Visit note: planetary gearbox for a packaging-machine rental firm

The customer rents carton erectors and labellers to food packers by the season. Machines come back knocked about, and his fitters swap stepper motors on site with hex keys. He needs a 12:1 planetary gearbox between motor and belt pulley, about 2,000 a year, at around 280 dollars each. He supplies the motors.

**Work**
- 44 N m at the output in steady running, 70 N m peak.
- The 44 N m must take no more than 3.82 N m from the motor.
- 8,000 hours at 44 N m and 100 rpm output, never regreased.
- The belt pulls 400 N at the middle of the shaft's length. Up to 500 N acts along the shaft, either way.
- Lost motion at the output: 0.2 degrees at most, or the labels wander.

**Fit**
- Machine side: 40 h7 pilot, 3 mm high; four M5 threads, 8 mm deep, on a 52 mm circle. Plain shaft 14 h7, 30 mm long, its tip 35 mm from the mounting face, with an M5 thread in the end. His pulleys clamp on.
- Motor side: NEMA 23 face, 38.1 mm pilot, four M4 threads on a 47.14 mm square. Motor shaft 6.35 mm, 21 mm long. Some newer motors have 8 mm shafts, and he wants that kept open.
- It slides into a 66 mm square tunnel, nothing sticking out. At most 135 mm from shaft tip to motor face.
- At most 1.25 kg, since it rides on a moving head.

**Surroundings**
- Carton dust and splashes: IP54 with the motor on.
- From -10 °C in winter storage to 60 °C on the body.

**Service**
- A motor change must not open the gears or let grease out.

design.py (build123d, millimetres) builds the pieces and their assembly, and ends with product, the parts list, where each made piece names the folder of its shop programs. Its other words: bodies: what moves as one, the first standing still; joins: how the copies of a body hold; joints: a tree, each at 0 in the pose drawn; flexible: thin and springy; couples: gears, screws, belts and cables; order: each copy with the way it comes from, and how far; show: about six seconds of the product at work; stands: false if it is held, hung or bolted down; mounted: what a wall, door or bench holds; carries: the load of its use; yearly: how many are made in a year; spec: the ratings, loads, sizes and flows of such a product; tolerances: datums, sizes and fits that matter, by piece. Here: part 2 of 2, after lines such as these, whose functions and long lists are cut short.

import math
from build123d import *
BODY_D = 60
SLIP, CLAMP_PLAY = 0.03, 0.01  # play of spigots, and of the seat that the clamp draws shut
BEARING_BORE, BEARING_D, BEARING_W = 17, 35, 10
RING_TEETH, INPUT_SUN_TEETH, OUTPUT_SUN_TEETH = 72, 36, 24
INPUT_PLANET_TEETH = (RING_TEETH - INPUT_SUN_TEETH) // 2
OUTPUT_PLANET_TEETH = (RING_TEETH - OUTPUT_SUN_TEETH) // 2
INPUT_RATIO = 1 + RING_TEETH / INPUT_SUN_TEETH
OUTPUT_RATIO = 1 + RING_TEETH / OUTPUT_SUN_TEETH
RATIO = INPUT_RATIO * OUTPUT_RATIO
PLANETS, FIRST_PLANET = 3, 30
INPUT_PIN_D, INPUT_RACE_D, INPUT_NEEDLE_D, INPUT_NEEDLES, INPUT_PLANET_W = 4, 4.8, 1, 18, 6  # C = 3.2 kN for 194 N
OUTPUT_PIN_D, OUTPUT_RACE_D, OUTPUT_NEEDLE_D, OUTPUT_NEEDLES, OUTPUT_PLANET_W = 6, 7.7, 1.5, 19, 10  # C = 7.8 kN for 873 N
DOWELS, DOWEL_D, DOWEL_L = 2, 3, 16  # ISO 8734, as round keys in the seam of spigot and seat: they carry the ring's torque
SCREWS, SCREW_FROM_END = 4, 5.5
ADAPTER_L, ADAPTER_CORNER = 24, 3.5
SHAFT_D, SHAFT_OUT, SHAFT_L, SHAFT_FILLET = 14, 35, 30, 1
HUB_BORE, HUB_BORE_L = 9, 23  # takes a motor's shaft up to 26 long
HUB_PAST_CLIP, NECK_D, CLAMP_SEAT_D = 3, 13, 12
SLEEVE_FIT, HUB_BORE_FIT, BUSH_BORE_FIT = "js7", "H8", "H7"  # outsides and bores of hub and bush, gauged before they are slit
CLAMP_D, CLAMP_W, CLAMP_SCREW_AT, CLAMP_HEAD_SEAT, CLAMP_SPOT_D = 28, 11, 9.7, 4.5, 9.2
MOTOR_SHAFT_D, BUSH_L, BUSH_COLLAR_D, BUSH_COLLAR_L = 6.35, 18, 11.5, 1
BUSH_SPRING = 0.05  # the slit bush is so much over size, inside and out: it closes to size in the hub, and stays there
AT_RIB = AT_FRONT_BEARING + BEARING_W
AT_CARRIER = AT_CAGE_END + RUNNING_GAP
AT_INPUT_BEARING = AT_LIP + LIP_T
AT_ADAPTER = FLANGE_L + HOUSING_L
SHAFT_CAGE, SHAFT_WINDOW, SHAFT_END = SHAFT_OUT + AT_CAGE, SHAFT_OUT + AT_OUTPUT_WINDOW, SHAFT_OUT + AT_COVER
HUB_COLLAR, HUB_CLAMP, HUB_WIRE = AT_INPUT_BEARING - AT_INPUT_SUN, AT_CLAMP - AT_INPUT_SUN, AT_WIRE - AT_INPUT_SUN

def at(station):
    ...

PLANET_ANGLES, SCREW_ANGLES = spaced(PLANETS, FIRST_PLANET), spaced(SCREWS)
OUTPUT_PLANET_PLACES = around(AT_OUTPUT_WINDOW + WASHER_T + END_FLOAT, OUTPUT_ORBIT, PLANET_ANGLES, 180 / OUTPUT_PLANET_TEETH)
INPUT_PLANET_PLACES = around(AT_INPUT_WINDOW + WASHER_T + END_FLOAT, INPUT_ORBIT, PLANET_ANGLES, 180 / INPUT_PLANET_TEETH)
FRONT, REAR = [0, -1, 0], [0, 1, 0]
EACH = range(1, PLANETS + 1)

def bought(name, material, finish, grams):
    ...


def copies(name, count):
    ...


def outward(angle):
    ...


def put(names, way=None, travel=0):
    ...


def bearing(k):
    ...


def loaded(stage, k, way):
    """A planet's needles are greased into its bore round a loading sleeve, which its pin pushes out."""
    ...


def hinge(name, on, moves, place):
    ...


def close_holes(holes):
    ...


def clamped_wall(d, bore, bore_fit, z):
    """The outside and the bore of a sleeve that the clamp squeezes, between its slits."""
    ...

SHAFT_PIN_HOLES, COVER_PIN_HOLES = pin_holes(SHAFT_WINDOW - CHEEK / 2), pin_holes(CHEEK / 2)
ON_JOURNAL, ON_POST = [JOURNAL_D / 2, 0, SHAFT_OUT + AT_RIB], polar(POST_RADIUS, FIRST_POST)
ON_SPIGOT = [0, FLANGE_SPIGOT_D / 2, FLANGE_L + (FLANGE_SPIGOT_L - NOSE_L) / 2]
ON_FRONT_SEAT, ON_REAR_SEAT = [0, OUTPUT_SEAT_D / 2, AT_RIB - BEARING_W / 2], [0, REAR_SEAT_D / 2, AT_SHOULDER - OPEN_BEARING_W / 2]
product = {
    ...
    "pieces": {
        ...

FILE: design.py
        "O-ring": {"bought": "ORING 52.5x1", "material": "rubber NBR", "finish": "black rubber"},
        "Output needle set": bought("needle bearing, full complement: 19 rollers NRB 1.5 x 9.8 G2, DIN 5402", "bearing steel 100Cr6", "bright steel", 2.6),
        "Input needle set": bought("needle bearing, full complement: 18 rollers NRB 1 x 5.8 G2, DIN 5402", "bearing steel 100Cr6", "bright steel", 0.64),
        "Output washer": bought("shim ring 8 x 14 x 0.2, hardened, DIN 988", "spring steel", "steel", 0.16),
        "Input washer": bought("shim ring 5 x 10 x 0.2, hardened, DIN 988", "spring steel", "steel", 0.09),
        "Bearing shim": bought("precision shim ring 17 x 20 x 0.3, hardened", "spring steel", "steel", 0.2),
        "Shaft circlip": bought("shaft circlip DIN 471 17 x 1, groove 16.2 x 1.1", "spring steel", "bright steel", 0.83),
        "Bore circlip": bought("bore circlip DIN 472 35 x 1.5, groove 37 x 1.6", "spring steel", "blackened spring steel", 3.3),
        "Snap ring": {**bought("round wire snap ring DIN 7993 A12, on a shaft 12, wire 1", "spring steel", "steel, oiled", 0.21), "flexible": True},
        "Dowel": bought("hardened dowel pin 3 m6 x 16, steel, ISO 8734", "hardened steel, 60 HRC", "ground steel", 0.89),
        "Cover pin": {**bought("slotted spring pin ISO 8752 3 x 10, heavy duty, 6.32 kN", "spring steel", "oiled spring steel", 0.33), "flexible": True},
        # These screws take medium threadlocker: the cover's and adapter's at the works, clamp screw and plug when the motor is fitted
        "Cover screw": {"bought": "ISO10642 M3x8", "finish": "blackened steel"},
        "Adapter screw": {"bought": "ISO10642 M4x8", "finish": "blackened steel"},
        "Clamp screw": {"bought": "ISO4762 M5x12", "finish": "blackened steel"},
        "Access plug": {"bought": "ISO10642 M6x10", "finish": "blackened steel"},
    },
    # Balls, needles, washers and the thrust disc turn at speeds of their own; each is listed with a neighbour
    "bodies": {
        "housing": ["Output flange-1", "Ring housing-1", "Motor adapter-1"],
        "output": ["Output shaft-1", "Cage cover-1", "Thrust disc-1", "Shaft circlip-1", "Bearing shim-1", "Bearing spacer-1",
                   "Bearing inner ring-1", "Bearing balls-1", "Open bearing inner ring-1", "Open bearing balls-1",
                   *copies("Output pin", PLANETS), *copies("Output washer", 2 * PLANETS), *copies("Cover screw", PLANETS), *copies("Cover pin", PLANETS)],
        "carrier": ["Middle carrier-1", "Output sun-1", *copies("Input pin", PLANETS), *copies("Input washer", PLANETS)],
        "input": ["Input sun-1", "Shaft circlip-2", "Bearing inner ring-2", "Bearing balls-2", "Clamp ring-1", "Clamp screw-1",
                  "Snap ring-1", "Reducing bush-1"],
        **{f"output planet {k}": [f"Output planet-{k}", f"Output needle set-{k}"] for k in EACH},
        **{f"input planet {k}": [f"Input planet-{k}", f"Input needle set-{k}"] for k in EACH},
    },
    "joins": [
        ["Output flange-1", "Ring housing-1", "press"],  # and bonded with retaining compound, which seals it
        *[[name, "Output flange-1", "press"] for name in ["Bearing outer ring-1", "Open bearing outer ring-1", *copies("Dowel", DOWELS)]],
        ["Bearing outer ring-2", "Motor adapter-1", "press"],  # a push fit between lip and circlip
        *[[name, "Output shaft-1", "press"] for name in ("Bearing inner ring-1", "Open bearing inner ring-1")],
        *[[name, holder, "press"] for name in copies("Output pin", PLANETS) + copies("Cover pin", PLANETS) for holder in ("Output shaft-1", "Cage cover-1")],
        ["Bearing inner ring-2", "Input sun-1", "press"],
        ["Bore circlip-1", "Motor adapter-1", "snap"],
        ["Shaft circlip-1", "Output shaft-1", "snap"],
        ["Shaft circlip-2", "Input sun-1", "snap"],
        ["Snap ring-1", "Input sun-1", "snap"],
        *[[name, "Middle carrier-1", "press"] for name in ["Output sun-1", *copies("Input pin", PLANETS)]],
        ["Clamp ring-1", "Input sun-1", "clamp"],
        ["Reducing bush-1", "Input sun-1", "press"],  # by its own spring, until the clamp grips it
    ],
    # The shaft's holes are placed from the posts' end face and the ground journal, the cover's from its seating face and each other
    "tolerances": {
        "Output shaft": {"general": "ISO 2768-mK", "datums": [[*ON_POST, SHAFT_END], ON_JOURNAL, SHAFT_PIN_HOLES[0]], "features": close_holes(SHAFT_PIN_HOLES)},
        "Cage cover": {"general": "ISO 2768-mK", "datums": [[*ON_POST, 0], *COVER_PIN_HOLES[:2]], "features": close_holes(COVER_PIN_HOLES)},
        # The spigot's size sets how far the rear seat closes, so it is held as closely as the seats
        "Output flange": {"general": "ISO 2768-mK",
                          "features": [{"at": ON_SPIGOT, "size": "js6"}, {"at": ON_FRONT_SEAT, "size": "JS6"}, {"at": ON_REAR_SEAT, "size": "H6"}]},
        # The clamp's screw must close all play between ring and motor shaft before it grips
        "Input sun": {"general": "ISO 2768-mK",
                      "features": clamped_wall(CLAMP_SEAT_D - CLAMP_PLAY, HUB_BORE, HUB_BORE_FIT, HUB_CLAMP + CLAMP_W / 2)},
        "Reducing bush": {"general": "ISO 2768-mK",
                          "features": clamped_wall(HUB_BORE + BUSH_SPRING, MOTOR_SHAFT_D + BUSH_SPRING, BUSH_BORE_FIT, BUSH_L / 2)},
    },
    "joints": [
        hinge("input", "housing", "input", at(AT_INPUT_BEARING + BEARING_W / 2)),
        hinge("carrier", "housing", "carrier", at(AT_CARRIER)),  # it has no bearing: it floats, centred by its meshes
        hinge("output", "housing", "output", at(AT_RIB)),
        *[hinge(f"input planet {k}", "carrier", f"input planet {k}", p * Pos(0, 0, INPUT_PLANET_W / 2)) for k, p in zip(EACH, INPUT_PLANET_PLACES)],
        *[hinge(f"output planet {k}", "output", f"output planet {k}", p * Pos(0, 0, OUTPUT_PLANET_W / 2)) for k, p in zip(EACH, OUTPUT_PLANET_PLACES)],
    ],
    "couples": [
        *[{"follows": f"input planet {k}", "drive": "input", "ratio": -RING_TEETH / INPUT_PLANET_TEETH / INPUT_RATIO,
           "between": [f"Input planet-{k}", "Input sun-1"]} for k in EACH],
        {"follows": "carrier", "drive": "input planet 1", "ratio": -INPUT_PLANET_TEETH / RING_TEETH, "between": ["Input planet-1", "Ring housing-1"]},
        *[{"follows": f"output planet {k}", "drive": "carrier", "ratio": -RING_TEETH / OUTPUT_PLANET_TEETH / OUTPUT_RATIO,
           "between": [f"Output planet-{k}", "Output sun-1"]} for k in EACH],
        {"follows": "output", "drive": "output planet 1", "ratio": -OUTPUT_PLANET_TEETH / RING_TEETH, "between": ["Output planet-1", "Ring housing-1"]},
    ],
    "order": [
        put("Output flange-1"),
        put(copies("Dowel", DOWELS), REAR, 20),
        put("Ring housing-1", REAR, 15),  # before the bearings, since its grip closes the rear one's seat to size
        put(["Open bearing outer ring-1", "Open bearing inner ring-1", "Open bearing balls-1"], REAR, 50),  # by its outer ring, to the rib
        {"group": "output cage", "steps": [
            put("Output shaft-1"),
            put("Thrust disc-1", REAR, 15),
            put(copies("Output pin", PLANETS), REAR, 15),
            put(copies("Output washer", PLANETS), REAR, 15),
            *[step for k in EACH for step in loaded("Output", k, REAR)],
            put(copies("Output washer", 2 * PLANETS)[PLANETS:], REAR, 5),
            put("Cage cover-1", REAR, 5),
            put(copies("Cover screw", PLANETS), REAR, 10),
            put(copies("Cover pin", PLANETS), REAR, 12)]},
        put("@output cage", REAR, 100),  # a sleeve through the rib backs the inner ring
        put("Bearing spacer-1", FRONT, 50),
        put(bearing(1), FRONT, 50),  # by both rings, to rib and spacer
        put("Bearing shim-1", FRONT, 40),
        put("Shaft circlip-1", FRONT, 40),
        {"group": "input stage", "steps": [
            put("Middle carrier-1"),
            put("Output sun-1", FRONT, 10),
            *[step for k in EACH for step in (
                {"group": f"input pin {k}", "steps": [put(f"Input pin-{k}"), *loaded("Input", k, FRONT), put(f"Input washer-{k}", FRONT, 6)]},
                put(f"@input pin {k}", REAR, 10))]]},
        put("@input stage", REAR, 40),
        put("O-ring-1", REAR, 12),  # bent to pass the mouth, and let spring into its groove
        {"group": "motor side", "steps": [
            put("Motor adapter-1"),
            {"group": "hub", "steps": [put("Input sun-1"), put(bearing(2), REAR, 30)]},
            put("@hub", REAR, 45),
            put("Bore circlip-1", REAR, 25),
            put("Shaft circlip-2", REAR, 25),
            {"group": "clamp", "steps": [put("Clamp ring-1"), put("Clamp screw-1", [-1, 0, 0], 20)]},
            put("@clamp", REAR, 20),
            put("Snap ring-1", REAR, 10),
            put("Reducing bush-1", REAR, 25)]},  # a plug gauge of the motor shaft's size must then slide in by hand
        put("@motor side", REAR, 25),
        *[put(name, outward(a), 12) for name, a in zip(copies("Adapter screw", SCREWS), SCREW_ANGLES)],
        put("Access plug-1", [-1, 0, 0], 10),
    ],
    "show": [{"move": {"input": 360 * RATIO}, "seconds": 4, "steady": True}, {"move": {"input": 180 * RATIO}, "seconds": 2, "steady": True}],
    "stands": False,
    "mounted": ["Output flange-1"],
    "carries": [{"on": ["Output shaft-1"], "newtons": 400}],
    "spec": {
        "size": [BODY_D, SHAFT_OUT + AT_ADAPTER + ADAPTER_L, BODY_D],
        "grams": 1100,
        "ip": 54,  # with a motor fitted, whose face shuts the clamp's room
        "work": [{"drive": "input", "by": "motor", "out": "output", "travel": 360 / RATIO, "newtons": 44000, "rated": 3820}],
        "mates": [["Output flange-1", "PCD 52"], ["Motor adapter-1", "NEMA 23"]],
        "loads": [{"joint": "output", "newton_metres": 70}, {"on": "Output shaft-1", "newtons": 500, "way": REAR}],
    },
}
